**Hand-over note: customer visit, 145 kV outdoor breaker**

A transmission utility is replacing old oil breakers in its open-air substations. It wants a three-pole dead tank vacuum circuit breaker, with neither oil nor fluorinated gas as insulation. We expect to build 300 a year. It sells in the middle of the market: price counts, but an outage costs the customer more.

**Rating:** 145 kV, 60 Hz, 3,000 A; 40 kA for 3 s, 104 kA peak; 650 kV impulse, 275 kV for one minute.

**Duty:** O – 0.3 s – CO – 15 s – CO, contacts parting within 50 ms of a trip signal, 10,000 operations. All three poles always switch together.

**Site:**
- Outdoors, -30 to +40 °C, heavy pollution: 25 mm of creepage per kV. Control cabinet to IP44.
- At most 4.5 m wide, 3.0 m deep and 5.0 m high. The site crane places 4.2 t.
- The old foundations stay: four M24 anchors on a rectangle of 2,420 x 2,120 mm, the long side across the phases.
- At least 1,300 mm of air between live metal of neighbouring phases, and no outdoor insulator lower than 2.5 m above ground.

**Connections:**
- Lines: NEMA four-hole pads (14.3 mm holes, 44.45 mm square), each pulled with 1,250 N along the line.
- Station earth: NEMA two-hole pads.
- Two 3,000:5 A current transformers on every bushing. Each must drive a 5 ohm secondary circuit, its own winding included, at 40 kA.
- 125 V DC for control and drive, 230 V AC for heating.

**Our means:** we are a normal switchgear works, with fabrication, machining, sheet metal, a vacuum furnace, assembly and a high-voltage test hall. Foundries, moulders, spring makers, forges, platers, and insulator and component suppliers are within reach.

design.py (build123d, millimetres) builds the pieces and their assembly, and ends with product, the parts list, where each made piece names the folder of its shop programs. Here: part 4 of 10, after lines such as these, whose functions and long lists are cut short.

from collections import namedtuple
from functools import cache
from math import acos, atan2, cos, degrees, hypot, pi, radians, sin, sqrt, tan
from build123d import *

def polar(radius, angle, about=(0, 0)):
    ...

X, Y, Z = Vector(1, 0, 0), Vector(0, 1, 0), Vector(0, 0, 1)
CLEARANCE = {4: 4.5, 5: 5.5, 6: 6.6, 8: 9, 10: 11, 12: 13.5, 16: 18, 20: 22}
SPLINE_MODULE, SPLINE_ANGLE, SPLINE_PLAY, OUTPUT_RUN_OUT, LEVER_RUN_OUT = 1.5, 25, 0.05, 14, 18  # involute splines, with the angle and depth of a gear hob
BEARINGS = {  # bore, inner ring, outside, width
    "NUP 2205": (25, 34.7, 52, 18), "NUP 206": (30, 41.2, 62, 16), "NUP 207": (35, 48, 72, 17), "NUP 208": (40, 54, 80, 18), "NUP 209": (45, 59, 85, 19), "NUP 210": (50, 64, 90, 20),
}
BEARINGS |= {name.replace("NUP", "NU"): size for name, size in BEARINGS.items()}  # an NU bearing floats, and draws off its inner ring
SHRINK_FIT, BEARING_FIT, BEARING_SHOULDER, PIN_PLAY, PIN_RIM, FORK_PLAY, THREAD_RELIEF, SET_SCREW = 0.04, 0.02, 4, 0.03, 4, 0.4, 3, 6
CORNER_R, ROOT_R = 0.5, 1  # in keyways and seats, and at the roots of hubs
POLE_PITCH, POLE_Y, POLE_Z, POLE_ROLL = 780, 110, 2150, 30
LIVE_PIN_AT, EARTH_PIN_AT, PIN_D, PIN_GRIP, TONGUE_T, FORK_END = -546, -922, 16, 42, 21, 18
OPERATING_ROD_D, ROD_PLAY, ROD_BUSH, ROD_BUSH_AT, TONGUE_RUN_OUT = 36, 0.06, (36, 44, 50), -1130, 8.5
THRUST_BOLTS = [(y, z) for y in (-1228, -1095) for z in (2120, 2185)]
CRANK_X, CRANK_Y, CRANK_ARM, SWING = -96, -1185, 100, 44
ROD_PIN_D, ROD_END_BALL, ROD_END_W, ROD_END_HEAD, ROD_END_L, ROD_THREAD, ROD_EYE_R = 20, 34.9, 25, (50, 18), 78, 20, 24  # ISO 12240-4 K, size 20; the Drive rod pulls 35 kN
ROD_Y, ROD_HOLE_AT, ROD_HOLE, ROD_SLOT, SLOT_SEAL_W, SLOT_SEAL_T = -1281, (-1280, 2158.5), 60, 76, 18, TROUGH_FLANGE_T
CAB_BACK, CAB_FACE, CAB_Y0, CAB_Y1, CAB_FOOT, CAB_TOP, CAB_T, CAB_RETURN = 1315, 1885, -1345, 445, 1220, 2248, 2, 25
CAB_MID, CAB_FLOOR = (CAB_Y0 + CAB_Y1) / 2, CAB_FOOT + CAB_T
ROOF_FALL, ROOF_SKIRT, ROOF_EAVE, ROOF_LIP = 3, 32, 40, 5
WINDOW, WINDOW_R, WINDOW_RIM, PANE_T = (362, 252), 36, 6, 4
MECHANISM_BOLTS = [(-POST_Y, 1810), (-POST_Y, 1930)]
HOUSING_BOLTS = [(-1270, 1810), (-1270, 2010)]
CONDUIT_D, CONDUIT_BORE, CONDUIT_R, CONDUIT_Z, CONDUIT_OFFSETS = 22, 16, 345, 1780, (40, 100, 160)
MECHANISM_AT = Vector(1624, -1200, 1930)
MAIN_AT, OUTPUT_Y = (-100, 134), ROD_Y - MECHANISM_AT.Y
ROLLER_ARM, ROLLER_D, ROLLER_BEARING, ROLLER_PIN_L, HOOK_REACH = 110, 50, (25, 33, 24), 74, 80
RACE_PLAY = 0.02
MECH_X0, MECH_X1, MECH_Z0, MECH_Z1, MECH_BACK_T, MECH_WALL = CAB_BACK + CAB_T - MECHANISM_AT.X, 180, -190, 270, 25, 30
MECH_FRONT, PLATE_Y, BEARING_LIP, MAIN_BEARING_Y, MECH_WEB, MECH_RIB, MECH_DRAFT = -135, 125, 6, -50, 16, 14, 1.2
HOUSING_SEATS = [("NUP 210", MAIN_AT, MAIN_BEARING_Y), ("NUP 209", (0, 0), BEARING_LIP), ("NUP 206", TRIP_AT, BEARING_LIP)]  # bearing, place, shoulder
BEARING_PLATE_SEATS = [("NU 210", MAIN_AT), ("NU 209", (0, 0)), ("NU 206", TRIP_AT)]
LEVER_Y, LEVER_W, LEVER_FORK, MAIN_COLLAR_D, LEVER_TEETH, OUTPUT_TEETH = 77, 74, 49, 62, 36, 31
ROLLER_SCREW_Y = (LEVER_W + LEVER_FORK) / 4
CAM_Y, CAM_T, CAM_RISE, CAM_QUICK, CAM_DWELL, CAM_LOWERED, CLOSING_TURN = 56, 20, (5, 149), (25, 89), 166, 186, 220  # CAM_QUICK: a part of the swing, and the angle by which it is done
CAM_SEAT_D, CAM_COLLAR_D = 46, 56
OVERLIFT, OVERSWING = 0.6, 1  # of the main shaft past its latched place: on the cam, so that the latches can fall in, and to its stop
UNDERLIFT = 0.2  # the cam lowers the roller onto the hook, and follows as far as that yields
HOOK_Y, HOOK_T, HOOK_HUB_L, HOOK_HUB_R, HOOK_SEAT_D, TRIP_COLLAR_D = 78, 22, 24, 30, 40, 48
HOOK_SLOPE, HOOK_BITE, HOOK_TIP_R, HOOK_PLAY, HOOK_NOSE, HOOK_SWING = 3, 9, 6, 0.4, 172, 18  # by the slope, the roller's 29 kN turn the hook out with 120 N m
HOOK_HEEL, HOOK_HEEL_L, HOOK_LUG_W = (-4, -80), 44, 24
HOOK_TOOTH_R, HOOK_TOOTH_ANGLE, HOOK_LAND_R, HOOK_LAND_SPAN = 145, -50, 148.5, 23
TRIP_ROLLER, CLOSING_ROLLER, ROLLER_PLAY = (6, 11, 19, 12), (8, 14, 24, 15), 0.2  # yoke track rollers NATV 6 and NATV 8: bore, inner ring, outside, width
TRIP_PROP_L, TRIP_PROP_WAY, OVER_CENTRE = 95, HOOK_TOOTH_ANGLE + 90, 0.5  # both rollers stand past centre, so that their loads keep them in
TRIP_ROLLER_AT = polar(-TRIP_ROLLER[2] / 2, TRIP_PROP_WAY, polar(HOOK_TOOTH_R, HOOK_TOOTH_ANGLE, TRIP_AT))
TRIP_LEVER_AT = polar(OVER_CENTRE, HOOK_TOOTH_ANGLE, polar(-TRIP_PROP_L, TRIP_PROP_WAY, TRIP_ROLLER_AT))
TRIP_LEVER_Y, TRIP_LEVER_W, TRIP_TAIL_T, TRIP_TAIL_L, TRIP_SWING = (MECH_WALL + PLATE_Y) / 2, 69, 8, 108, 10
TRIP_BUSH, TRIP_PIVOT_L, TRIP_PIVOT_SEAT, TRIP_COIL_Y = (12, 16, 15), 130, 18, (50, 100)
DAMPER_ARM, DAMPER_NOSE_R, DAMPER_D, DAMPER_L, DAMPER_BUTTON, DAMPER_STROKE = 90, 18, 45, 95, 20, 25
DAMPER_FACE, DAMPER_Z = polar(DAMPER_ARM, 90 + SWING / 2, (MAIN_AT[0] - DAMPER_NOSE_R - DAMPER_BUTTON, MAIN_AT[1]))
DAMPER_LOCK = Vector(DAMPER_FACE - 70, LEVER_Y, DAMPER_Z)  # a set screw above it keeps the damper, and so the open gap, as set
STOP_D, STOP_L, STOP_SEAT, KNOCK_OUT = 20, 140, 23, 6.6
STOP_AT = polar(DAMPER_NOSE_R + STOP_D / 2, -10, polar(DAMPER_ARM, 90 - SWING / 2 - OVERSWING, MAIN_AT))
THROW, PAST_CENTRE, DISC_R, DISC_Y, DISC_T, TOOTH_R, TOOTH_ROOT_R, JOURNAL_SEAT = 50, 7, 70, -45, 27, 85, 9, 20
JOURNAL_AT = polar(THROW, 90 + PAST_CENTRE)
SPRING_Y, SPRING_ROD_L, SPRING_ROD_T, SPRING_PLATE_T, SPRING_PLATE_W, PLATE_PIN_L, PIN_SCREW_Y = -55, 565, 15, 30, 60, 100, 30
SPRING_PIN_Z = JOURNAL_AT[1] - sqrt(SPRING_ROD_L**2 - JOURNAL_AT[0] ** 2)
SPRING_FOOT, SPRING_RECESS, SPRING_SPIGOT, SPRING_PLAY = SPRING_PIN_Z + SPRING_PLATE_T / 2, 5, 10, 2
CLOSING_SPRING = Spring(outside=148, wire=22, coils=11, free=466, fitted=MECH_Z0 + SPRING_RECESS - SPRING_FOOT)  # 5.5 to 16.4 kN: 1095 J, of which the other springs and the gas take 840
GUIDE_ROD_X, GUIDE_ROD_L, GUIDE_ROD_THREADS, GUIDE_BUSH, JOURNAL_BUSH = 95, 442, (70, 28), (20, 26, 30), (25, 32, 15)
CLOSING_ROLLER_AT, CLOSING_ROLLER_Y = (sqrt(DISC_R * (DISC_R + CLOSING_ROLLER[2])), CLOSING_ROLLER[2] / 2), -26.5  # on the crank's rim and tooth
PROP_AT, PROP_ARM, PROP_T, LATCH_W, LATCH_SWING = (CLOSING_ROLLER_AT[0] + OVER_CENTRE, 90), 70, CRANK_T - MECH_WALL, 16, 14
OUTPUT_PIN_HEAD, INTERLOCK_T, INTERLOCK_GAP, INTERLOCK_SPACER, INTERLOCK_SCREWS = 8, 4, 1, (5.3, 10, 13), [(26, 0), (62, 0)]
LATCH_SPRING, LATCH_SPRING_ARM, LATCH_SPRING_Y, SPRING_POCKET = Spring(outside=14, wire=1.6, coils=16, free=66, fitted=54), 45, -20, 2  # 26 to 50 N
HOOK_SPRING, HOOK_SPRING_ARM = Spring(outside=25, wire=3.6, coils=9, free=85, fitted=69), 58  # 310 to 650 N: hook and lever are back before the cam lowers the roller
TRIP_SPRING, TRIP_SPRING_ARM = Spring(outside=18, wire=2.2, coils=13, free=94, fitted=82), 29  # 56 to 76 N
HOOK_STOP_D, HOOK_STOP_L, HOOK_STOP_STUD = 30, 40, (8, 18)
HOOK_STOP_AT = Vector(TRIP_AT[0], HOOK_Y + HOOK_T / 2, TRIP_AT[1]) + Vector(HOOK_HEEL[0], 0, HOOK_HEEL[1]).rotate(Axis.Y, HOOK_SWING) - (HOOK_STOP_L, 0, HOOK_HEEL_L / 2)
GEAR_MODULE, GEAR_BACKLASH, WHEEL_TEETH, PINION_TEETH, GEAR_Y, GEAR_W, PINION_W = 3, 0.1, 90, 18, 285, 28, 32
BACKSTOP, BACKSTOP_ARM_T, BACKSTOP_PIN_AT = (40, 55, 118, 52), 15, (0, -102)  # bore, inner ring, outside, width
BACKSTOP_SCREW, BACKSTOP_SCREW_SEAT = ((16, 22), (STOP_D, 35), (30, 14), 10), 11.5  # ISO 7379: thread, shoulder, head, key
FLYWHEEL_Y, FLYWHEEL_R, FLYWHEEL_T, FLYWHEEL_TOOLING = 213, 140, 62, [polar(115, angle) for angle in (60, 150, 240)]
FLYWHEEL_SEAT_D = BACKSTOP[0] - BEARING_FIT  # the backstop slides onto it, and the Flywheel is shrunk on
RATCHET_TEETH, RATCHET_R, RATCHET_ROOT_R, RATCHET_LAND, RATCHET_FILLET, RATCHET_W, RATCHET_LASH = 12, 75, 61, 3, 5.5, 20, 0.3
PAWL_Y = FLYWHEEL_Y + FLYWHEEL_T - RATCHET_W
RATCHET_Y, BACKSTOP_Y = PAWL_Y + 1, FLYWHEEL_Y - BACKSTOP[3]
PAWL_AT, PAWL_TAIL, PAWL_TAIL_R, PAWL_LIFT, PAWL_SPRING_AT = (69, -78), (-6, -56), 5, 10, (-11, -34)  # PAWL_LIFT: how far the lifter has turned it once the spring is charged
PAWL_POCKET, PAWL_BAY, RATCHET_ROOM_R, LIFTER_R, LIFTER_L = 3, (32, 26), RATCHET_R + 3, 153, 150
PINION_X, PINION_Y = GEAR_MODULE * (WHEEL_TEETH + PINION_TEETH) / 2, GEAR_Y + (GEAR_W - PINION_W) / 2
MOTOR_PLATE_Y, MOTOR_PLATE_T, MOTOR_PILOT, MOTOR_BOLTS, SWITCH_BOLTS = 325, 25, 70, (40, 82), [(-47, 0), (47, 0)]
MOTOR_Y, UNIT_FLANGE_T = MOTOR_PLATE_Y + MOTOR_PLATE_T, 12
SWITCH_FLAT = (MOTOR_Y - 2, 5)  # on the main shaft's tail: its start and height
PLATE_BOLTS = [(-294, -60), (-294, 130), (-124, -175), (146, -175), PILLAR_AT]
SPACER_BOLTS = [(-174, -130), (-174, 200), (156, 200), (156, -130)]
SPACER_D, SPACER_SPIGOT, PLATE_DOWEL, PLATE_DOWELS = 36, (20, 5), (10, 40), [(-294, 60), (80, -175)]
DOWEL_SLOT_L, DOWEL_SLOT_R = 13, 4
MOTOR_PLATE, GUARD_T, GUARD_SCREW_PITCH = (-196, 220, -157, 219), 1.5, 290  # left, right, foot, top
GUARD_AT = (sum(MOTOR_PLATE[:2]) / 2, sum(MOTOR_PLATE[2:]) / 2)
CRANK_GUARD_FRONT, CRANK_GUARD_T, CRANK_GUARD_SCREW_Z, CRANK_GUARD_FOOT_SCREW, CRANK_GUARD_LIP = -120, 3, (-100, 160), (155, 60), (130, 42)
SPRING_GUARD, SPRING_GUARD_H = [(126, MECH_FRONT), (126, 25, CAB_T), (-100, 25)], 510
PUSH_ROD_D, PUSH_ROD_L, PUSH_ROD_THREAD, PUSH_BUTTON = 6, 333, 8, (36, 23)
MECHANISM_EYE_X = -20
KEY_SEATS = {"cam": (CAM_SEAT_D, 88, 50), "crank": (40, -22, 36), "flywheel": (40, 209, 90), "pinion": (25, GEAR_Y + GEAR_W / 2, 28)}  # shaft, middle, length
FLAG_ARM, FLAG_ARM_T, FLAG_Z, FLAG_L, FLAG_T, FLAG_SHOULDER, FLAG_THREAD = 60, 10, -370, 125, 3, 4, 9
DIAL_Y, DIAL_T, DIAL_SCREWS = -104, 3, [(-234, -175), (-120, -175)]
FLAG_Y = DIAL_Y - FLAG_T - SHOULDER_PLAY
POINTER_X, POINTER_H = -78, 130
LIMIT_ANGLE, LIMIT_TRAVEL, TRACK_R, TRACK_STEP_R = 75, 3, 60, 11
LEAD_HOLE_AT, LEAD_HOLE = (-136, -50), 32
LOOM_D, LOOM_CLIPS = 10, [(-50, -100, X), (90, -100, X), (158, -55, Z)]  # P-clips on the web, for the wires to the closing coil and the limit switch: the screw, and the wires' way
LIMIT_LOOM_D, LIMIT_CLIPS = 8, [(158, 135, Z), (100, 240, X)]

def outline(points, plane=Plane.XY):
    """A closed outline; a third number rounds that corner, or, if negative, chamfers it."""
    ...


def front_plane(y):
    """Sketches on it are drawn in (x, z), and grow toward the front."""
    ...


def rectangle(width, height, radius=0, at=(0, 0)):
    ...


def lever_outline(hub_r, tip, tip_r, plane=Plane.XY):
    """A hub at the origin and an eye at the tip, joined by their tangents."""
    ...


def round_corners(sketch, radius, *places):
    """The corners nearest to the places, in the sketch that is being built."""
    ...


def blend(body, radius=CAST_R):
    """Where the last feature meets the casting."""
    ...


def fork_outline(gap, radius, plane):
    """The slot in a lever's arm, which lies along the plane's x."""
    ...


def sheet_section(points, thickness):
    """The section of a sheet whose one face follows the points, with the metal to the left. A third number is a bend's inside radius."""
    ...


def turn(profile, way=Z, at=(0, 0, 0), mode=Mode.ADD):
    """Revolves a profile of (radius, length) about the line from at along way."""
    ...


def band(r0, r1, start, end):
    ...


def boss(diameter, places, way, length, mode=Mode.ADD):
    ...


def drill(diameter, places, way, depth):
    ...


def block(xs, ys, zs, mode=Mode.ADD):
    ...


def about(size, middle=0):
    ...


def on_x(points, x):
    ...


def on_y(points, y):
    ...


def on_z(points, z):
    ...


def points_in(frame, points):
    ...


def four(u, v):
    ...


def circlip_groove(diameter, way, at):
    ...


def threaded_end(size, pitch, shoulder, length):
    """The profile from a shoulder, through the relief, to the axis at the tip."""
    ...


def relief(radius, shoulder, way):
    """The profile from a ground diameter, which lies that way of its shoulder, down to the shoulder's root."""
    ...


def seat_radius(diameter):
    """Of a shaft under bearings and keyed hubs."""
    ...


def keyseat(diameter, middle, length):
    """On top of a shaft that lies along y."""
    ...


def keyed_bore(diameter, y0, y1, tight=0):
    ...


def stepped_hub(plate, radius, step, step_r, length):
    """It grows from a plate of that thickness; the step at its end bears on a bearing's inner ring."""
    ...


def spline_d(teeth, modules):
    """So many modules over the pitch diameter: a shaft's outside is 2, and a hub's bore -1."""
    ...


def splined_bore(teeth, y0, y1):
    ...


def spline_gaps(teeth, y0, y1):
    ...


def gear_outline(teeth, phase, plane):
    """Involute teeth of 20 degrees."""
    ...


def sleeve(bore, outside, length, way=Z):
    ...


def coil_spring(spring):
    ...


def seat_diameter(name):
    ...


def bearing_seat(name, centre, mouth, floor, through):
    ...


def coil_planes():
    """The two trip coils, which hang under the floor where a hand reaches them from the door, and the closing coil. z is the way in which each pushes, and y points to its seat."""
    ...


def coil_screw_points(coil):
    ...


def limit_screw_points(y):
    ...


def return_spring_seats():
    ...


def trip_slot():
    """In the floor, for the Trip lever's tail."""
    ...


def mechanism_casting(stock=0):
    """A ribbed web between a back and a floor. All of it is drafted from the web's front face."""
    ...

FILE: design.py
def make_mechanism_housing():
    on_back = lambda points: [Vector(point) - MECHANISM_AT for point in on_x(points, CAB_BACK + CAB_T)]
    with BuildPart() as housing:
        add(mechanism_casting())
        for diameter, seat in return_spring_seats():
            drill(diameter, [seat.origin], -seat.z_dir, 3 * SPRING_POCKET)
        drill(HOOK_STOP_D + 2, [HOOK_STOP_AT], X, 3 * SPRING_POCKET)
        drill(HOOK_STOP_STUD[0], [HOOK_STOP_AT], -X, HOOK_STOP_AT.X - MECH_X0)
        extrude(outline(trip_slot(), Plane.XY.offset(MECH_Z0)), MECH_WALL + 3, mode=Mode.SUBTRACT)
        for name, centre, shoulder in HOUSING_SEATS:
            bearing_seat(name, centre, MECH_WALL, shoulder, shoulder - BEARING_LIP)
        drill(DAMPER_D, [(DAMPER_FACE, LEVER_Y, DAMPER_Z)], -X, DAMPER_FACE - MECH_X0)
        drill(SET_SCREW, [DAMPER_LOCK], Z, MECH_Z1 - DAMPER_Z)
        drill(PIN_D, on_y([PROP_AT], 0), Y, MECH_WALL)
        drill(STOP_D - SHRINK_FIT, on_y([STOP_AT], MECH_WALL), -Y, STOP_SEAT)
        drill(KNOCK_OUT, on_y([STOP_AT], 0), Y, MECH_WALL)
        drill(TRIP_BUSH[0] - SHRINK_FIT, on_y([TRIP_LEVER_AT], MECH_WALL), -Y, TRIP_PIVOT_SEAT)
        for coil, depth in zip(coil_planes(), (14, 14, MECH_WALL)):
            drill(5, coil_screw_points(coil), coil.y_dir, depth)
        drill(4, limit_screw_points(0), Y, MECH_WALL)
        drill(6, [(x, 0, z) for x, z, _ in LOOM_CLIPS + LIMIT_CLIPS], Y, MECH_WALL)
        for diameter, points in ((CLOSING_SPRING.outside - 2 * CLOSING_SPRING.wire, [(0, SPRING_Y)]), (16, [(x, SPRING_Y) for x in about(2 * GUIDE_ROD_X)]), (LEAD_HOLE, [LEAD_HOLE_AT])):
            drill(diameter, on_z(points, MECH_Z0), Z, MECH_WALL + 3)
        drill(CLOSING_SPRING.outside + SPRING_PLAY, [(0, SPRING_Y, MECH_Z0)], Z, SPRING_RECESS)
        drill(6, on_z([CRANK_GUARD_FOOT_SCREW], MECH_Z0), Z, 18)
        drill(PLATE_DOWEL[0] - BEARING_FIT, on_y(PLATE_DOWELS, PLATE_Y), -Y, PLATE_DOWEL[1] / 2)
        drill(6, on_y(DIAL_SCREWS, DIAL_Y + DIAL_T), Y, 18)
        drill(12, on_y(PLATE_BOLTS, PLATE_Y), -Y, 32)
        for diameter, points in ((16, MECHANISM_BOLTS), (12, THRUST_BOLTS + HOUSING_BOLTS), (ROD_HOLE, [ROD_HOLE_AT])):
            drill(diameter, on_back(points), X, MECH_BACK_T + 5)
    return housing.part


def bearing_plate_outline():
    """It reaches to the gear guard, and so covers the pinion."""
    return [(MECH_X0 + 1, MECH_Z0), (MOTOR_PLATE[1], MECH_Z0, 24), (MOTOR_PLATE[1], MECH_Z1, 24), (MECH_X0 + 1, MECH_Z1)]


def dowel_slot():
    """It points at the first dowel, so that the second only keeps the plate from turning."""
    first, second = map(Vector, PLATE_DOWELS)
    way = (second - first).normalized()
    return [(*tuple(second + way * u + Z.cross(way) * v)[:2], DOWEL_SLOT_R) for u, v in rectangle(DOWEL_SLOT_L, PLATE_DOWEL[0])]


def make_bearing_plate():
    with BuildPart() as plate:
        extrude(outline(bearing_plate_outline(), front_plane(MECH_WALL)), MECH_WALL)
        for name, centre in BEARING_PLATE_SEATS:
            bearing_seat(name, centre, 0, BEARINGS[name][3], MECH_WALL)
        drill(STOP_D, on_y([STOP_AT], 0), Y, STOP_SEAT)
        drill(TRIP_BUSH[0], on_y([TRIP_LEVER_AT], 0), Y, TRIP_PIVOT_SEAT)
        drill(KNOCK_OUT, on_y([STOP_AT], 0), Y, MECH_WALL)
        drill(CLEARANCE[12], on_y(PLATE_BOLTS, 0), Y, MECH_WALL)
        drill(12, on_y(SPACER_BOLTS, 0), Y, MECH_WALL)
        drill(SPACER_SPIGOT[0], on_y(SPACER_BOLTS, MECH_WALL), -Y, SPACER_SPIGOT[1] + 1)
        drill(PLATE_DOWEL[0], on_y(PLATE_DOWELS[:1], 0), Y, MECH_WALL)
        extrude(outline(dowel_slot(), front_plane(MECH_WALL)), MECH_WALL, mode=Mode.SUBTRACT)
        drill(STOP_D - SHRINK_FIT, on_y([lifter_at()], 0), Y, MECH_WALL)
        drill(16, on_y([BACKSTOP_PIN_AT], 0), Y, MECH_WALL)
        drill(STOP_D, on_y([BACKSTOP_PIN_AT], MECH_WALL), -Y, BACKSTOP_SCREW_SEAT)
        drill(6, [(MOTOR_PLATE[1], MECH_WALL / 2, z) for z in CRANK_GUARD_SCREW_Z], -X, 18)
        drill(16, [(MECHANISM_EYE_X, MECH_WALL / 2, MECH_Z1)], -Z, 34)  # for a lifting eye
    return plate.part


def make_motor_plate():
    with BuildPart() as plate:
        extrude(outline([(*corner, 20) for corner in band(*MOTOR_PLATE)], front_plane(MOTOR_PLATE_T)), MOTOR_PLATE_T)
        bearing_seat("NUP 208", (0, 0), 0, BEARINGS["NUP 208"][3], MOTOR_PLATE_T)
        drill(MOTOR_PILOT, [(PINION_X, 0, 0)], Y, MOTOR_PLATE_T)
        drill(20, on_y([MAIN_AT], 0), Y, MOTOR_PLATE_T)
        drill(CLEARANCE[12], on_y(SPACER_BOLTS, 0), Y, MOTOR_PLATE_T)
        drill(SPACER_SPIGOT[0], on_y(SPACER_BOLTS, 0), Y, SPACER_SPIGOT[1] + 1)
        drill(8, [(PINION_X + x, 0, z) for x, z in four(*MOTOR_BOLTS)] + [(MAIN_AT[0] + x, 0, MAIN_AT[1] + z) for x, z in SWITCH_BOLTS], Y, MOTOR_PLATE_T)
        for half, inward in zip(guard_halves(), (-X, X)):
            drill(5, points_in(half, guard_screws()), inward, 16)
    return plate.part


def guard_halves():
    return [Pos(GUARD_AT[0], 0, GUARD_AT[1]) * Rot(0, angle, 0) for angle in (0, 180)]


def guard_screws():
    return [(MOTOR_PLATE[1] - GUARD_AT[0] + GUARD_T, MOTOR_PLATE_T / 2, z) for z in about(GUARD_SCREW_PITCH)]


def make_gear_guard():
    """One of two halves, drawn from the middle of the Motor plate."""
    right, top = MOTOR_PLATE[1] - GUARD_AT[0], MOTOR_PLATE[3] - GUARD_AT[1] + 0.5
    with BuildPart() as guard:
        extrude(outline(sheet_section([(1, top), (right, top, 3), (right, -top, 3), (1, -top)], GUARD_T), front_plane(MOTOR_PLATE_T)), MOTOR_Y - PLATE_Y - MECH_WALL - 2)
        drill(CLEARANCE[5], guard_screws(), -X, GUARD_T)
    return guard.part


def crank_guard_screws():
    """Two into the Bearing plate's edge, and one up into the housing's floor."""
    return [(MOTOR_PLATE[1] + CRANK_GUARD_T, PLATE_Y + MECH_WALL / 2, z) for z in CRANK_GUARD_SCREW_Z], on_z([CRANK_GUARD_FOOT_SCREW], MECH_Z0 - CRANK_GUARD_T)


def make_crank_guard():
    """It shuts the cam, crank and latches off from the door. The closing rod runs through its foot."""
    right, rear, (_, trip, closing) = MOTOR_PLATE[1], PLATE_Y + MECH_WALL, [coil.origin for coil in coil_planes()]
    lip, drop = CRANK_GUARD_LIP
    section = [(MECH_X1, MECH_Z1), (right, MECH_Z1, CRANK_GUARD_T), (right, MECH_Z0, CRANK_GUARD_T), (lip, MECH_Z0, CRANK_GUARD_T), (lip, MECH_Z0 - drop)]
    with BuildPart() as guard:
        extrude(outline(sheet_section(section, CRANK_GUARD_T), front_plane(rear)), rear - CRANK_GUARD_FRONT)
        for points, way in zip(crank_guard_screws(), (-X, Z)):
            drill(CLEARANCE[6], points, way, CRANK_GUARD_T)
        drill(PUSH_ROD_D + 1, [(lip, trip.Y, trip.Z)], X, CRANK_GUARD_T)
        drill(PUSH_ROD_D + 1, [(closing.X, closing.Y, MECH_Z0)], -Z, CRANK_GUARD_T)
    return guard.part


def make_spring_guard():
    """It stands on the cabinet's floor round the Closing spring, and is open toward the side window."""
    with BuildPart() as guard:
        extrude(outline(sheet_section(SPRING_GUARD[::-1], CAB_T)), SPRING_GUARD_H)
    return guard.part


def make_push_rod():
    with BuildPart() as rod:
        turn([(0, 0), (PUSH_ROD_D / 2, 0, -0.7), (PUSH_ROD_D / 2, PUSH_ROD_L, -0.7), (0, PUSH_ROD_L)])
    return rod.part


def make_push_button():
    diameter, length = PUSH_BUTTON
    with BuildPart() as button:
        turn([(0, 0), (diameter / 2, 0), (diameter / 2, length, 1), (0, length)])
        drill(PUSH_ROD_D, [(0, 0, 0)], Z, PUSH_ROD_THREAD + 4)
    return button.part


def make_plate_spacer():
    """Its spigots set the Motor plate true to the Bearing plate."""
    length, bore_r, spigot_r, spigot_l = MOTOR_PLATE_Y - PLATE_Y - MECH_WALL, CLEARANCE[12] / 2, (SPACER_SPIGOT[0] - PIN_PLAY) / 2, SPACER_SPIGOT[1]
    with BuildPart() as spacer:
        turn([(bore_r, -spigot_l), (spigot_r, -spigot_l, -1), (spigot_r, 0), (SPACER_D / 2, 0), (SPACER_D / 2, length), (spigot_r, length), (spigot_r, length + spigot_l, -1), (bore_r, length + spigot_l)])
    return spacer.part


def main_splines():
    """For the Output lever and the Main lever: the teeth, and where they start and end."""
    (output_front, output_rear), (lever_front, lever_rear) = about(PIN_GRIP, OUTPUT_Y), about(LEVER_W, LEVER_Y)
    return (OUTPUT_TEETH, output_front, output_rear - OUTPUT_RUN_OUT), (LEVER_TEETH, lever_front + LEVER_RUN_OUT, lever_rear)


def main_shaft_blank():
    (_, front, output_end), (_, lever_start, lever_end) = main_splines()
    shoulder, collar = output_end + OUTPUT_RUN_OUT, (MAIN_BEARING_Y + BEARINGS["NUP 210"][3], lever_start - LEVER_RUN_OUT)
    end, tail = PLATE_Y + BEARINGS["NUP 210"][3] + 2, MOTOR_Y + 20
    seat_r, output_r, neck_r, lever_r = seat_radius(50), spline_d(OUTPUT_TEETH, 2) / 2, 21.25, spline_d(LEVER_TEETH, 2) / 2
    with BuildPart() as shaft:
        turn([(0, front - 6), (20, front - 6, -1), (20, front), (output_r, front), (output_r, output_end), (neck_r, output_end, ROOT_R), (neck_r, shoulder, ROOT_R), (output_r, shoulder),
              (seat_r, shoulder + 2), (seat_r, collar[0]), (MAIN_COLLAR_D / 2, collar[0]), (MAIN_COLLAR_D / 2, collar[1]), (seat_r, collar[1], ROOT_R), (seat_r, lever_start, ROOT_R), (lever_r, lever_start),
              (lever_r, lever_end, -1), (seat_r, lever_end), (seat_r, end, -1), (8, end), (8, tail), (0, tail)], Y)
        circlip_groove(40, -Y, (0, front, 0))
    return shaft.part


def make_main_shaft():
    with BuildPart() as shaft:
        add(main_shaft_blank())
        for spline in main_splines():
            spline_gaps(*spline)
        block(about(20), (SWITCH_FLAT[0], 2 * MOTOR_Y), (SWITCH_FLAT[1], 10), Mode.SUBTRACT)  # drives the auxiliary switch
    return shaft.part


def main_lever_casting():
    front, rear = about(LEVER_W)
    cheek = (LEVER_W - LEVER_FORK) / 2
    with BuildPart() as lever:
        boss(82, [(0, front, 0)], Y, LEVER_W)
        boss(MAIN_COLLAR_D, [(0, 0, 0)], Y, PLATE_Y - LEVER_Y)
        blend(lever)
        for y in (front + cheek, rear):
            extrude(lever_outline(36, (0, -ROLLER_ARM), 23, front_plane(y)), cheek)
            blend(lever)
        extrude(lever_outline(34, (0, DAMPER_ARM), DAMPER_NOSE_R, Plane.XZ), 14, both=True)
        blend(lever)
    return lever.part


def make_main_lever():
    """Drawn at mid stroke, with the roller's fork below and the damper's arm above."""
    with BuildPart() as lever:
        add(main_lever_casting())
        splined_bore(LEVER_TEETH, -LEVER_W / 2, PLATE_Y - LEVER_Y)
        drill(ROLLER_BEARING[0], [(0, -LEVER_W / 2, -ROLLER_ARM)], Y, LEVER_W)
        drill(SET_SCREW, [(0, ROLLER_SCREW_Y, -ROLLER_ARM)], -Z, ROLLER_D / 2)
    return lever.part


def make_roller():
    """Its ground bore is the needles' outer race."""
    return sleeve(ROLLER_BEARING[1] + RACE_PLAY, ROLLER_D, 2 * ROLLER_BEARING[2], Y)


def output_fork():
    return fork_outline(ROD_END_W + FORK_PLAY, 8.5, Plane((0, 0, 0), Z, X))


def make_output_lever():
    front, rear = about(PIN_GRIP)
    flag_face = FLAG_Y - OUTPUT_Y
    with BuildPart() as lever:
        extrude(lever_outline(40, (0, CRANK_ARM), ROD_EYE_R, front_plane(rear)), PIN_GRIP)
        with BuildSketch(front_plane(front + FLAG_ARM_T)) as arm:
            add(lever_outline(22, (-FLAG_ARM, 0), 10))
            add(lever_outline(40, (0, CRANK_ARM), ROD_EYE_R))
            round_corners(arm, 11, (-37, -15), (-37, 15))
        extrude(amount=FLAG_ARM_T)
        boss(16, [(-FLAG_ARM, front, 0)], -Y, front - flag_face)
        extrude(output_fork(), 40, both=True, mode=Mode.SUBTRACT)
        splined_bore(OUTPUT_TEETH, front, rear)
        drill(ROD_PIN_D, [(0, front, CRANK_ARM)], Y, PIN_GRIP)
        drill(6, [(-FLAG_ARM, flag_face, 0)], Y, 20)
    return lever.part


def make_cam_shaft():
    """It steps down from its collar toward both ends, so that no part is pressed over another's seat."""
    (journal, *_, width), (pilot, *_, pilot_w) = BEARINGS["NUP 209"], BEARINGS["NUP 207"]
    crank_r, journal_r, cam_r, pilot_r = map(seat_radius, (KEY_SEATS["crank"][0], journal, CAM_SEAT_D, pilot))
    collar, neck, neck_r = BEARING_LIP + width, PLATE_Y + width + 1, journal / 2 - 0.5
    with BuildPart() as shaft:
        turn([(0, DISC_Y), (crank_r, DISC_Y, -1), (crank_r, BEARING_LIP), (journal_r, BEARING_LIP, -1), (journal_r, collar), (CAM_COLLAR_D / 2, collar), (CAM_COLLAR_D / 2, CAM_Y), (cam_r, CAM_Y),
              (cam_r, PLATE_Y - 3), (journal_r, PLATE_Y - 1), (journal_r, neck), (neck_r, neck + 2), (neck_r, BACKSTOP_Y), (FLYWHEEL_SEAT_D / 2, BACKSTOP_Y), (FLYWHEEL_SEAT_D / 2, RATCHET_Y, -0.5),
              (pilot_r, RATCHET_Y), (pilot_r, RATCHET_Y + pilot_w, -1), (0, RATCHET_Y + pilot_w)], Y)
        for seat in ("cam", "crank", "flywheel"):
            keyseat(*KEY_SEATS[seat])
    return shaft.part


def cam_law(angle):
    """How far the main shaft is still open once the cam has turned so far. The rise starts just clear of the open roller, and eases off so that the contacts meet at 1.3 m/s.
    After the dwell it lowers the roller onto the hook."""
    (start, end), (quick, quick_end) = CAM_RISE, CAM_QUICK
    left = lambda begun, done_by: (1 + cos(pi * min(max((angle - begun) / (done_by - begun), 0), 1))) / 2
    return quick * left(start, quick_end) + (SWING + 0.3 + OVERLIFT - quick) * left(start, end) + UNDERLIFT - (OVERLIFT + UNDERLIFT) * left(CAM_DWELL, CAM_LOWERED)


def cam_point(angle):
    """Where the cam then bears on the roller."""
    roller = lambda turned: Vector(polar(ROLLER_ARM, 270 - SWING / 2 + cam_law(turned), MAIN_AT)).rotate(Axis.Z, -turned)
    inward = (roller(angle + 0.01) - roller(angle - 0.01)).normalized().cross(Z)
    return roller(angle) + inward * ROLLER_D / 2


def make_cam():
    hub = PLATE_Y - CAM_Y
    with BuildPart() as cam:
        with BuildSketch(front_plane(CAM_T)) as face:
            with BuildLine():
                rise = Spline(*[cam_point(angle) for angle in range(CAM_RISE[0], CAM_RISE[1] + 1, 3)])
                dwell = ThreePointArc(rise @ 1, cam_point((CAM_RISE[1] + CAM_DWELL) / 2), cam_point(CAM_DWELL))
                lowering = Spline(*[cam_point(angle) for angle in range(CAM_DWELL, CAM_LOWERED + 3, 2)])
                drop = Line(lowering @ 1, cam_point(CAM_LOWERED + 4).normalized() * cam_point(0).length)
                ThreePointArc(drop @ 1, cam_point(-90), rise @ 0)
            make_face()
            round_corners(face, 4, drop @ 0)
            round_corners(face, 10, drop @ 1)
        extrude(amount=CAM_T)
        stepped_hub(CAM_T, 38, 2, BEARINGS["NU 209"][1] / 2, hub)
        keyed_bore(CAM_SEAT_D, 0, hub)
    return cam.part


def switch_track(plane):
    """It holds the limit switch pressed while the spring is being charged, and lets it fall 4 degrees past dead centre."""
    high, centre = TRACK_R + LIMIT_TRAVEL, TRACK_R + TRACK_STEP_R
    edge = degrees(acos((high**2 + centre**2 - TRACK_STEP_R**2) / (2 * high * centre)))
    with BuildSketch(plane) as track:
        with BuildLine():
            step = RadiusArc(polar(TRACK_R, LIMIT_ANGLE), polar(high, LIMIT_ANGLE + edge), TRACK_STEP_R)
            land = ThreePointArc(step @ 1, polar(high, LIMIT_ANGLE + 90), polar(high, LIMIT_ANGLE + 180))
            ThreePointArc(land @ 1, polar(sqrt(high * TRACK_R), LIMIT_ANGLE - 90), step @ 0)
        make_face()
        round_corners(track, 2, step @ 1)
    return track.sketch


def make_closing_crank():
    """The tooth on its rim rests under the closing latch's roller."""
    hub, ramp = BEARING_LIP - DISC_Y, -degrees(atan2(10, TOOTH_R) + acos(DISC_R / hypot(TOOTH_R, 10)))
    with BuildPart() as crank:
        with BuildSketch(front_plane(DISC_T)) as rim:
            Circle(DISC_R)
            add(outline([(0, 0), polar(DISC_R, ramp), (TOOTH_R, -10, 8), (TOOTH_R, 0, ROOT_R)]))
            round_corners(rim, TOOTH_ROOT_R, (DISC_R, 0))
        extrude(amount=DISC_T)
        extrude(switch_track(Plane.XZ), hub - 10, dir=Y)
        fillet(crank.faces().filter_by(Axis.Y).filter_by_position(Axis.Y, *about(1, DISC_T))[0].inner_wires()[0].edges(), ROOT_R)
        stepped_hub(DISC_T, 33, 10, 26, hub)
        keyed_bore(40, 0, hub, BEARING_FIT)
        drill(JOURNAL_SEAT, on_y([JOURNAL_AT], 0), Y, hub)
    return crank.part


def make_crank_journal():
    """Drawn from the crank's face."""
    front, rear = about(SPRING_ROD_T + FORK_PLAY, SPRING_Y - DISC_Y)
    seat_r, run_r = (JOURNAL_SEAT + SHRINK_FIT) / 2, (JOURNAL_BUSH[0] - PIN_PLAY) / 2
    with BuildPart() as journal:
        turn([(0, front - 4), (run_r, front - 4, -1), *relief(run_r, rear, -1), (16, rear), (16, 0), *relief(seat_r, 0, 1)[::-1], (seat_r, DISC_T - 2), (seat_r - 0.5, DISC_T), (0, DISC_T)], Y)
        circlip_groove(25, -Y, (0, front, 0))
    return journal.part


def make_spring_rod():
    with BuildPart() as rod:
        with BuildSketch(Plane.XZ) as face:
            Circle(26)
            Rectangle(24, SPRING_ROD_L, align=(Align.CENTER, Align.MAX))
            with Locations((0, -SPRING_ROD_L)):
                Circle(19)
            fillet([corner for corner in face.vertices() if abs(abs(corner.X) - 12) < 0.01], 20)
        extrude(amount=SPRING_ROD_T / 2, both=True)
        drill(JOURNAL_BUSH[1], [(0, -SPRING_ROD_T / 2, 0)], Y, SPRING_ROD_T)
        drill(PIN_D + 0.1, [(0, -SPRING_ROD_T / 2, -SPRING_ROD_L)], Y, SPRING_ROD_T)
    return rod.part


def spring_plate_outline():
    with BuildSketch() as sketch:
        Circle(CLOSING_SPRING.outside / 2)
        RectangleRounded(2 * GUIDE_ROD_X + 54, SPRING_PLATE_W, 4)
    return sketch.sketch


def spring_plate_slot():
    return outline(rectangle(54, SPRING_ROD_T + 0.6, 6.5))


def spring_spigot_d():
    return CLOSING_SPRING.outside - 2 * CLOSING_SPRING.wire - SPRING_PLAY

def make_spring_plate():
    with BuildPart() as plate:
        extrude(spring_plate_outline(), SPRING_PLATE_T / 2, both=True)
        boss(spring_spigot_d(), [(0, 0, SPRING_PLATE_T / 2)], Z, SPRING_SPIGOT)
        extrude(spring_plate_slot(), SPRING_PLATE_T, both=True, mode=Mode.SUBTRACT)
        drill(GUIDE_BUSH[1], [(x, 0, -SPRING_PLATE_T / 2) for x in about(2 * GUIDE_ROD_X)], Z, SPRING_PLATE_T)
        drill(PIN_D, [(0, -CLOSING_SPRING.outside / 2, 0)], Y, CLOSING_SPRING.outside)
        drill(6, [(POINTER_X, -SPRING_PLATE_W / 2, 0)], Y, 18)
        drill(SET_SCREW, [(0, PIN_SCREW_Y, 0)], -Z, SPRING_PLATE_T)
    return plate.part


def make_guide_rod():
    """The nuts on the long threads draw the free Closing spring up, over slotted packers, until the Plate pin goes in."""
    radius, (foot, top) = (GUIDE_BUSH[0] - ROD_PLAY) / 2, GUIDE_ROD_THREADS
    with BuildPart() as rod:
        turn([*threaded_end(16, 2, -GUIDE_ROD_L, -foot)[::-1], (radius, -GUIDE_ROD_L), (radius, 0), *threaded_end(16, 2, 0, top)])
    return rod.part


def make_closing_spring():
    """Its ends are ground, so that it is solid at 286."""
    return coil_spring(CLOSING_SPRING)


def closing_fork():
    return outline(rectangle(CLOSING_ROLLER[3] + ROLLER_PLAY, CLOSING_ROLLER[2] + 16, 6.5, (CLOSING_ROLLER_Y, CLOSING_ROLLER_AT[1] - PROP_AT[1])), Plane.YZ)


def make_closing_latch():
    half, eye, pocket_r = LATCH_W / 2, (-OVER_CENTRE, CLOSING_ROLLER_AT[1] - PROP_AT[1]), LATCH_SPRING.outside / 2 + CORNER_R
    with BuildPart() as latch:
        with BuildSketch(front_plane(-0.1)) as face:
            add(lever_outline(16, eye, 9))
            Rectangle(PROP_ARM + 14, LATCH_W, align=(Align.MIN, Align.CENTER))
            round_corners(face, 12, (14, half), (15, -half))
        extrude(amount=PROP_T - 0.2)
        extrude(closing_fork(), LATCH_W, both=True, mode=Mode.SUBTRACT)
        drill(PIN_D, [(0, 0, 0)], -Y, PROP_T)
        drill(CLOSING_ROLLER[0] - BEARING_FIT, on_y([eye], 0), -Y, PROP_T)
        drill(5, on_y(INTERLOCK_SCREWS, -PROP_T), Y, 16)
        turn([(0, 0), (pocket_r, 0), (pocket_r, SPRING_POCKET, CORNER_R), (0, SPRING_POCKET)], -Z, (LATCH_SPRING_ARM, LATCH_SPRING_Y, half), Mode.SUBTRACT)
    return latch.part


def make_interlock_arm():
    """Screwed to the Closing latch, and drawn from its pivot. Its edge lies over the Output pin's head, which blocks the latch unless the breaker is open, and puts it back as the breaker closes."""
    def edge_point(opened, latch_turned, beyond):
        pin = Vector(polar(CRANK_ARM, 90 - SWING / 2 + opened, MAIN_AT)) - Vector(PROP_AT)
        return pin.length + beyond, degrees(atan2(pin.Y, pin.X) - (ROD_PIN_D / 2 + PIN_RIM + INTERLOCK_GAP) / pin.length) - latch_turned

    (reach, angle), end = edge_point(SWING, LATCH_SWING - 1, 10), INTERLOCK_SCREWS[1][0] + 9
    with BuildPart() as arm:
        extrude(outline([(8, -9, 8), (end, -9, 6), (end, 9, 6), (34, 9, 20), (*polar(reach, angle - 2), 4), (*polar(reach, angle), 4), polar(*edge_point(0, 0, -5))], Plane.XZ), INTERLOCK_T)
        drill(CLEARANCE[5], on_y(INTERLOCK_SCREWS, 0), -Y, INTERLOCK_T)
    return arm.part


def make_trip_shaft():
    """The Trip hook is shrunk on against its collar; no torque passes."""
    bore, *_, width = BEARINGS["NUP 206"]
    journal_r, seat_r, shoulder_r, collar_r = seat_radius(bore), (HOOK_SEAT_D + SHRINK_FIT) / 2, HOOK_SEAT_D / 2 - 1, TRIP_COLLAR_D / 2
    front, shoulder, hub, collar, end = BEARING_LIP - 1, BEARING_LIP + width, HOOK_Y - HOOK_HUB_L, HOOK_Y + HOOK_T, PLATE_Y + width + 1
    with BuildPart() as shaft:
        turn([(0, front), (journal_r, front, -1), *relief(journal_r, shoulder, -1), (shoulder_r, shoulder), (shoulder_r, hub - 10), (seat_r, hub - 7), (seat_r, collar), (collar_r, collar),
              (collar_r, collar + 10), (shoulder_r, PLATE_Y - 3), (shoulder_r, PLATE_Y), *relief(journal_r, PLATE_Y, 1)[::-1], (journal_r, end, -1), (0, end)], Y)
        circlip_groove(HOOK_SEAT_D, -Y, (0, hub, 0))
    return shaft.part


def make_trip_hook():
    """The first stage of the latch. Its catch slopes, so that the roller throws it out as soon as the Trip lever leaves the tooth on its back.
    Its nose then rides under the roller, and the land behind the tooth holds the lever aside, until the breaker is closed again."""
    roller_r, thrust, (heel_x, heel_z), pocket_r = ROLLER_D / 2, -SWING / 2 - HOOK_SLOPE, HOOK_HEEL, HOOK_SPRING.outside / 2 + CORNER_R
    catch, notch_r = polar(roller_r, thrust, polar(HOOK_REACH, -SWING / 2)), hypot(HOOK_TOOTH_R, TRIP_ROLLER[2] / 2) - TRIP_ROLLER[2] / 2
    tip, throat = polar(HOOK_BITE, thrust + 90, catch), polar(roller_r + HOOK_PLAY, thrust - 90, catch)
    gullet, sole, nose = polar(-45, thrust, throat), polar(HOOK_HEEL_L, HOOK_SWING - 90, HOOK_HEEL), [(HOOK_NOSE, tip[1] - 10), (HOOK_NOSE, tip[1])]
    with BuildPart() as hook:
        with BuildSketch(front_plane(HOOK_T)) as face:
            with BuildLine():
                notch = CenterArc((0, 0), notch_r, HOOK_TOOTH_ANGLE - 10, 10)
                land = CenterArc((0, 0), HOOK_LAND_R, HOOK_TOOTH_ANGLE, HOOK_LAND_SPAN)
                Line(notch @ 1, land @ 0)
                Polyline(land @ 1, *nose, tip, throat, gullet, (HOOK_HUB_R - 4, 0), (heel_x, 0), HOOK_HEEL, sole, notch @ 0)
            make_face()
            Circle(HOOK_HUB_R)
            for radius, *corners in ((roller_r - 1, throat, gullet), (11, (heel_x, -HOOK_HUB_R), (HOOK_HUB_R, -7)), (8.5, notch @ 1, land @ 1), (HOOK_TIP_R, tip, sole), (4, *nose), (ROOT_R, land @ 0)):
                round_corners(face, radius, *corners)
        extrude(amount=HOOK_T)
        with BuildSketch(Plane.XZ) as hub:
            Circle(HOOK_HUB_R)
            add(outline([(heel_x, 0), HOOK_HEEL, (heel_x + HOOK_LUG_W, heel_z, 12), (heel_x + HOOK_LUG_W, 0)]))
            round_corners(hub, 11, (heel_x, -HOOK_HUB_R), (heel_x + HOOK_LUG_W, -22))
        extrude(amount=HOOK_HUB_L)
        drill(HOOK_SEAT_D, [(0, -HOOK_HUB_L, 0)], Y, HOOK_HUB_L + HOOK_T)
        turn([(0, 0), (pocket_r, 0), (pocket_r, SPRING_POCKET, CORNER_R), (0, SPRING_POCKET)], X, (heel_x, TRIP_LEVER_Y - HOOK_Y, -HOOK_SPRING_ARM), Mode.SUBTRACT)
    return hook.part


def trip_eye():
    return TRIP_ROLLER_AT[0] - TRIP_LEVER_AT[0], TRIP_ROLLER_AT[1] - TRIP_LEVER_AT[1]


def trip_fork():
    return outline(rectangle(TRIP_ROLLER[2] + 14, TRIP_ROLLER[3] + ROLLER_PLAY, 5.5, (trip_eye()[0], HOOK_Y + HOOK_T / 2)))


def make_trip_lever():
    """The second stage. Its roller props the Trip hook against 0.8 kN, and either coil pushes its tail."""
    (front, rear), (left, right), hub_r, eye_r = about(TRIP_LEVER_W, TRIP_LEVER_Y), about(TRIP_TAIL_T), 13, 7.5
    on_prop = lambda along, across: polar(across, TRIP_PROP_WAY + 90, polar(along, TRIP_PROP_WAY))
    with BuildPart() as lever:
        with BuildSketch(front_plane(rear)) as tail:
            Circle(hub_r)
            Rectangle(TRIP_TAIL_T, TRIP_TAIL_L, align=(Align.CENTER, Align.MAX))
            round_corners(tail, 11, (left, -hub_r), (right, -hub_r))
        extrude(amount=TRIP_LEVER_W)
        with BuildSketch(front_plane(HOOK_Y + HOOK_T)) as prop:
            Circle(hub_r)
            Polygon(*[on_prop(*corner) for corner in band(0, TRIP_PROP_L, -6, 5)], align=None)
            with Locations(trip_eye()):
                Circle(eye_r)
            round_corners(prop, 11, *[on_prop(*corner) for corner in band(hub_r - 1, TRIP_PROP_L - 5, -6, 5)])
        extrude(amount=HOOK_T)
        extrude(trip_fork(), TRIP_PROP_L, mode=Mode.SUBTRACT)
        drill(TRIP_BUSH[1], [(0, front, 0)], Y, TRIP_LEVER_W)
        drill(TRIP_ROLLER[0] - BEARING_FIT, on_y([trip_eye()], HOOK_Y), Y, HOOK_T)
        drill(TRIP_SPRING.outside + 1, [(left, TRIP_LEVER_Y, -TRIP_SPRING_ARM)], X, SPRING_POCKET)
    return lever.part


def make_trip_spacer():
    return sleeve(TRIP_BUSH[0] + 0.2, 20, (PLATE_Y - MECH_WALL - TRIP_LEVER_W - FORK_PLAY) / 2)


def make_trip_spring():
    return coil_spring(TRIP_SPRING)


def make_hook_spring():
    return coil_spring(HOOK_SPRING)


def make_latch_spring():
    return coil_spring(LATCH_SPRING)


def ratchet_outline(plane):
    """The steep flanks face the way in which the wheel turns."""
    flanks = [CLOSING_TURN - RATCHET_LASH + 360 * k / RATCHET_TEETH for k in range(RATCHET_TEETH)]
    return outline([corner for angle in flanks for corner in (polar(RATCHET_R, angle - RATCHET_LAND), polar(RATCHET_R, angle), (*polar(RATCHET_ROOT_R, angle), RATCHET_FILLET))], plane)


def charging_wheel_body():
    """All but its teeth. It runs on the Cam shaft's end and in the Motor plate."""
    front, shoulder, seat_r = RATCHET_Y - GEAR_Y, MOTOR_PLATE_Y - GEAR_Y, seat_diameter("NUP 207") / 2
    floor, end, journal_r = front + BEARINGS["NUP 207"][3], shoulder + BEARINGS["NUP 208"][3] + 1, seat_radius(BEARINGS["NUP 208"][0])
    with BuildPart() as body:
        boss(2 * RATCHET_R + 2, [(0, front, 0)], Y, GEAR_W - front)
        stepped_hub(GEAR_W, 55, 5, 25, shoulder)
        turn([(0, shoulder - 1), (22, shoulder - 1), (22, shoulder), *relief(journal_r, shoulder, 1)[::-1], (journal_r, end, -1), (0, end)], Y)
        turn([(0, front), (seat_r, front), (seat_r, floor, CORNER_R), (seat_r - BEARING_SHOULDER, floor), (seat_r - BEARING_SHOULDER, floor + 1, CORNER_R), (0, floor + 1)], Y, mode=Mode.SUBTRACT)
    return body.part


def ratchet_gaps():
    with BuildSketch(front_plane(RATCHET_Y - GEAR_Y + RATCHET_W)) as gaps:
        Circle(RATCHET_R + 20)
        add(ratchet_outline(Plane.XY), mode=Mode.SUBTRACT)
    return gaps.sketch


def make_charging_wheel():
    with BuildPart() as wheel:
        extrude(gear_outline(WHEEL_TEETH, 0, front_plane(GEAR_W)), GEAR_W)
        add(charging_wheel_body())
        extrude(ratchet_gaps(), RATCHET_W, mode=Mode.SUBTRACT)
    return wheel.part


def pawl_place():
    """On the Flywheel, as the lifter holds it."""
    return Pos(PAWL_AT[0], 0, PAWL_AT[1]) * Rot(0, PAWL_LIFT, 0)


def pawl_spring_plane():
    """The spring lies along x, and its end coil bears on the floor of the pawl's pocket."""
    floor = (pawl_place() * Pos(PAWL_SPRING_AT[0] + PAWL_POCKET, PAWL_Y + RATCHET_W / 2, PAWL_SPRING_AT[1])).position
    return Plane(floor, z_dir=-X).offset(LATCH_SPRING.outside / 2 * tan(radians(PAWL_LIFT)))


def lifter_at():
    """The pawl's tail runs onto this pin just past dead centre, and the hook is off the ratchet 2.5 degrees later. The motor then runs on without load."""
    tail = (pawl_place() * Pos(PAWL_TAIL[0], 0, PAWL_TAIL[1])).position
    lead = acos((tail.length**2 + LIFTER_R**2 - (PAWL_TAIL_R + STOP_D / 2) ** 2) / (2 * tail.length * LIFTER_R))
    return polar(LIFTER_R, degrees(atan2(tail.Z, tail.X) + lead))


def make_charging_pawl():
    """Drawn from its pivot, hooked over a tooth of the ratchet. It overruns the ratchet on closing."""
    flank, (tail_x, tail_z) = -PAWL_AT[1], PAWL_TAIL
    with BuildPart() as pawl:
        with BuildSketch(front_plane(RATCHET_W - 0.1)):
            add(outline([(tail_x - PAWL_TAIL_R, tail_z), (tail_x + PAWL_TAIL_R, tail_z), (tail_x + PAWL_TAIL_R, -40, 20), (28, 20, 30), (28, flank + 22, 10), (8, flank + 22, 3), (-2, flank + 10, 3), (-2, flank, 1),
                         (12, flank, RATCHET_FILLET), (12, 40, 20), (-16, 10, 16), (-16, -12, 10), (tail_x - PAWL_TAIL_R, -22, 10)]))
            with Locations(PAWL_TAIL):
                Circle(PAWL_TAIL_R)
        extrude(amount=RATCHET_W - 0.2)
        drill(PIN_D, [(0, 0, 0)], Y, RATCHET_W)
        drill(LATCH_SPRING.outside + 1, [(PAWL_SPRING_AT[0], RATCHET_W / 2, PAWL_SPRING_AT[1])], X, PAWL_POCKET)
    return pawl.part


def flywheel_pocket():
    """For the ratchet and the pawl. Its wall stops the tail before the hook can fly out beyond the rim."""
    with BuildSketch(front_plane(PAWL_Y + RATCHET_W)) as pocket:
        Circle(RATCHET_ROOM_R)
        add(outline(band(PAWL_BAY[0], FLYWHEEL_R + 25, -FLYWHEEL_R - 25, PAWL_BAY[1])))
        round_corners(pocket, 3, (PAWL_BAY[0], -RATCHET_R), (RATCHET_R, PAWL_BAY[1]))
    return pocket.sketch


def flywheel_blank():
    with BuildPart() as flywheel:
        turn(band((FLYWHEEL_SEAT_D - SHRINK_FIT) / 2, FLYWHEEL_R, FLYWHEEL_Y, FLYWHEEL_Y + FLYWHEEL_T), Y)
    return flywheel.part


def make_flywheel():
    """Drawn in its place. It stores what the Closing spring gives before the contacts meet, and spends it in the overtravel."""
    spring = pawl_spring_plane()
    with BuildPart() as flywheel:
        add(flywheel_blank())
        extrude(flywheel_pocket(), RATCHET_W, mode=Mode.SUBTRACT)
        keyed_bore(40, FLYWHEEL_Y, PAWL_Y, BEARING_FIT + SHRINK_FIT)
        drill(PIN_D, on_y([PAWL_AT], FLYWHEEL_Y), Y, FLYWHEEL_T)
        drill(CLEARANCE[6], on_y(FLYWHEEL_TOOLING, FLYWHEEL_Y), Y, FLYWHEEL_T)
        drill(LATCH_SPRING.outside + 1, [spring.origin], spring.z_dir, LATCH_SPRING.fitted)
    return flywheel.part


def make_pinion():
    with BuildPart() as pinion:
        extrude(gear_outline(PINION_TEETH, 180 / PINION_TEETH, front_plane(PINION_W)), PINION_W)
        keyed_bore(25, 0, PINION_W)
    return pinion.part


def dial_ticks():
    """Their two ends: for closed and open, and for charged and discharged."""
    return [[polar(FLAG_L + reach, angle, (MAIN_AT[0], FLAG_Z)) for reach in (8, 32)] for angle in about(SWING, 180)] + \
           [[(POINTER_X - reach, SPRING_PIN_Z + POINTER_H - drop) for reach in (11, 31)] for drop in (0, 2 * THROW)]


def make_dial():
    """It stands behind the side window."""
    with BuildPart() as dial:
        extrude(outline([(*corner, 6) for corner in band(-270, POINTER_X - 9, SPRING_FOOT + 4, MECH_Z0 + MECH_WALL)], front_plane(DIAL_T)), DIAL_T)
        drill(CLEARANCE[6], on_y(DIAL_SCREWS, 0), Y, DIAL_T)
        drill(6, [(MAIN_AT[0], 0, FLAG_Z)], Y, DIAL_T)
        with BuildSketch(front_plane(DIAL_T)):  # clears the nut behind the flag
            SlotArc(Edge.make_three_point_arc(*[polar(FLAG_ARM, 180 + side * SWING / 2, (MAIN_AT[0], FLAG_Z)) for side in (-1, 0, 1)]), 16)
        extrude(amount=DIAL_T, mode=Mode.SUBTRACT)
        with BuildSketch(Plane.XZ):
            for start, end in [map(Vector, tick) for tick in dial_ticks()]:
                SlotCenterPoint((start + end) / 2, end, 0.3)
        extrude(amount=-0.3, mode=Mode.SUBTRACT)
    return dial.part


def make_position_flag():
    with BuildPart() as flag:
        blade = [(12, 12, 10), (45 - FLAG_L, 12), (45 - FLAG_L, 26, 2)]
        extrude(outline([*blade, (-FLAG_L, 0, 2), *[(x, -z, *corner) for x, z, *corner in blade[::-1]]], front_plane(FLAG_T)), FLAG_T)
        drill(8.2, [(0, 0, 0)], Y, FLAG_T)
        drill(6, [(-FLAG_ARM, 0, 0)], Y, FLAG_T)
    return flag.part


def make_flag_link():
    length = MAIN_AT[1] - FLAG_Z
    with BuildPart() as link:
        with BuildSketch(front_plane(FLAG_T)):
            with Locations((0, -length / 2)):
                SlotCenterToCenter(length, 18, rotation=90)
        extrude(amount=FLAG_T)
        drill(8.2, [(0, 0, 0), (0, 0, -length)], Y, FLAG_T)
    return link.part


def make_charge_pointer():
    with BuildPart() as pointer:
        extrude(outline([(-7, -12, 2), (7, -12, 2), (7, POINTER_H - 14), (-7, POINTER_H, 1)], Plane.XZ), FLAG_T)
        drill(CLEARANCE[6], [(0, 0, 0)], -Y, FLAG_T)
    return pointer.part


# Cabinet


def roof_plane():
    """The top of the walls, which falls toward the doors."""
    return Plane(Pos(CAB_BACK, CAB_MID, CAB_TOP) * Rot(0, ROOF_FALL, 0))


def window_outline(margin, plane):
    return outline(rectangle(WINDOW[0] + 2 * margin, WINDOW[1] + 2 * margin, WINDOW_R + margin), plane)


def conduit_ys():
    return [POLE_Y + end * offset for offset in CONDUIT_OFFSETS for end in (-1, 1)]
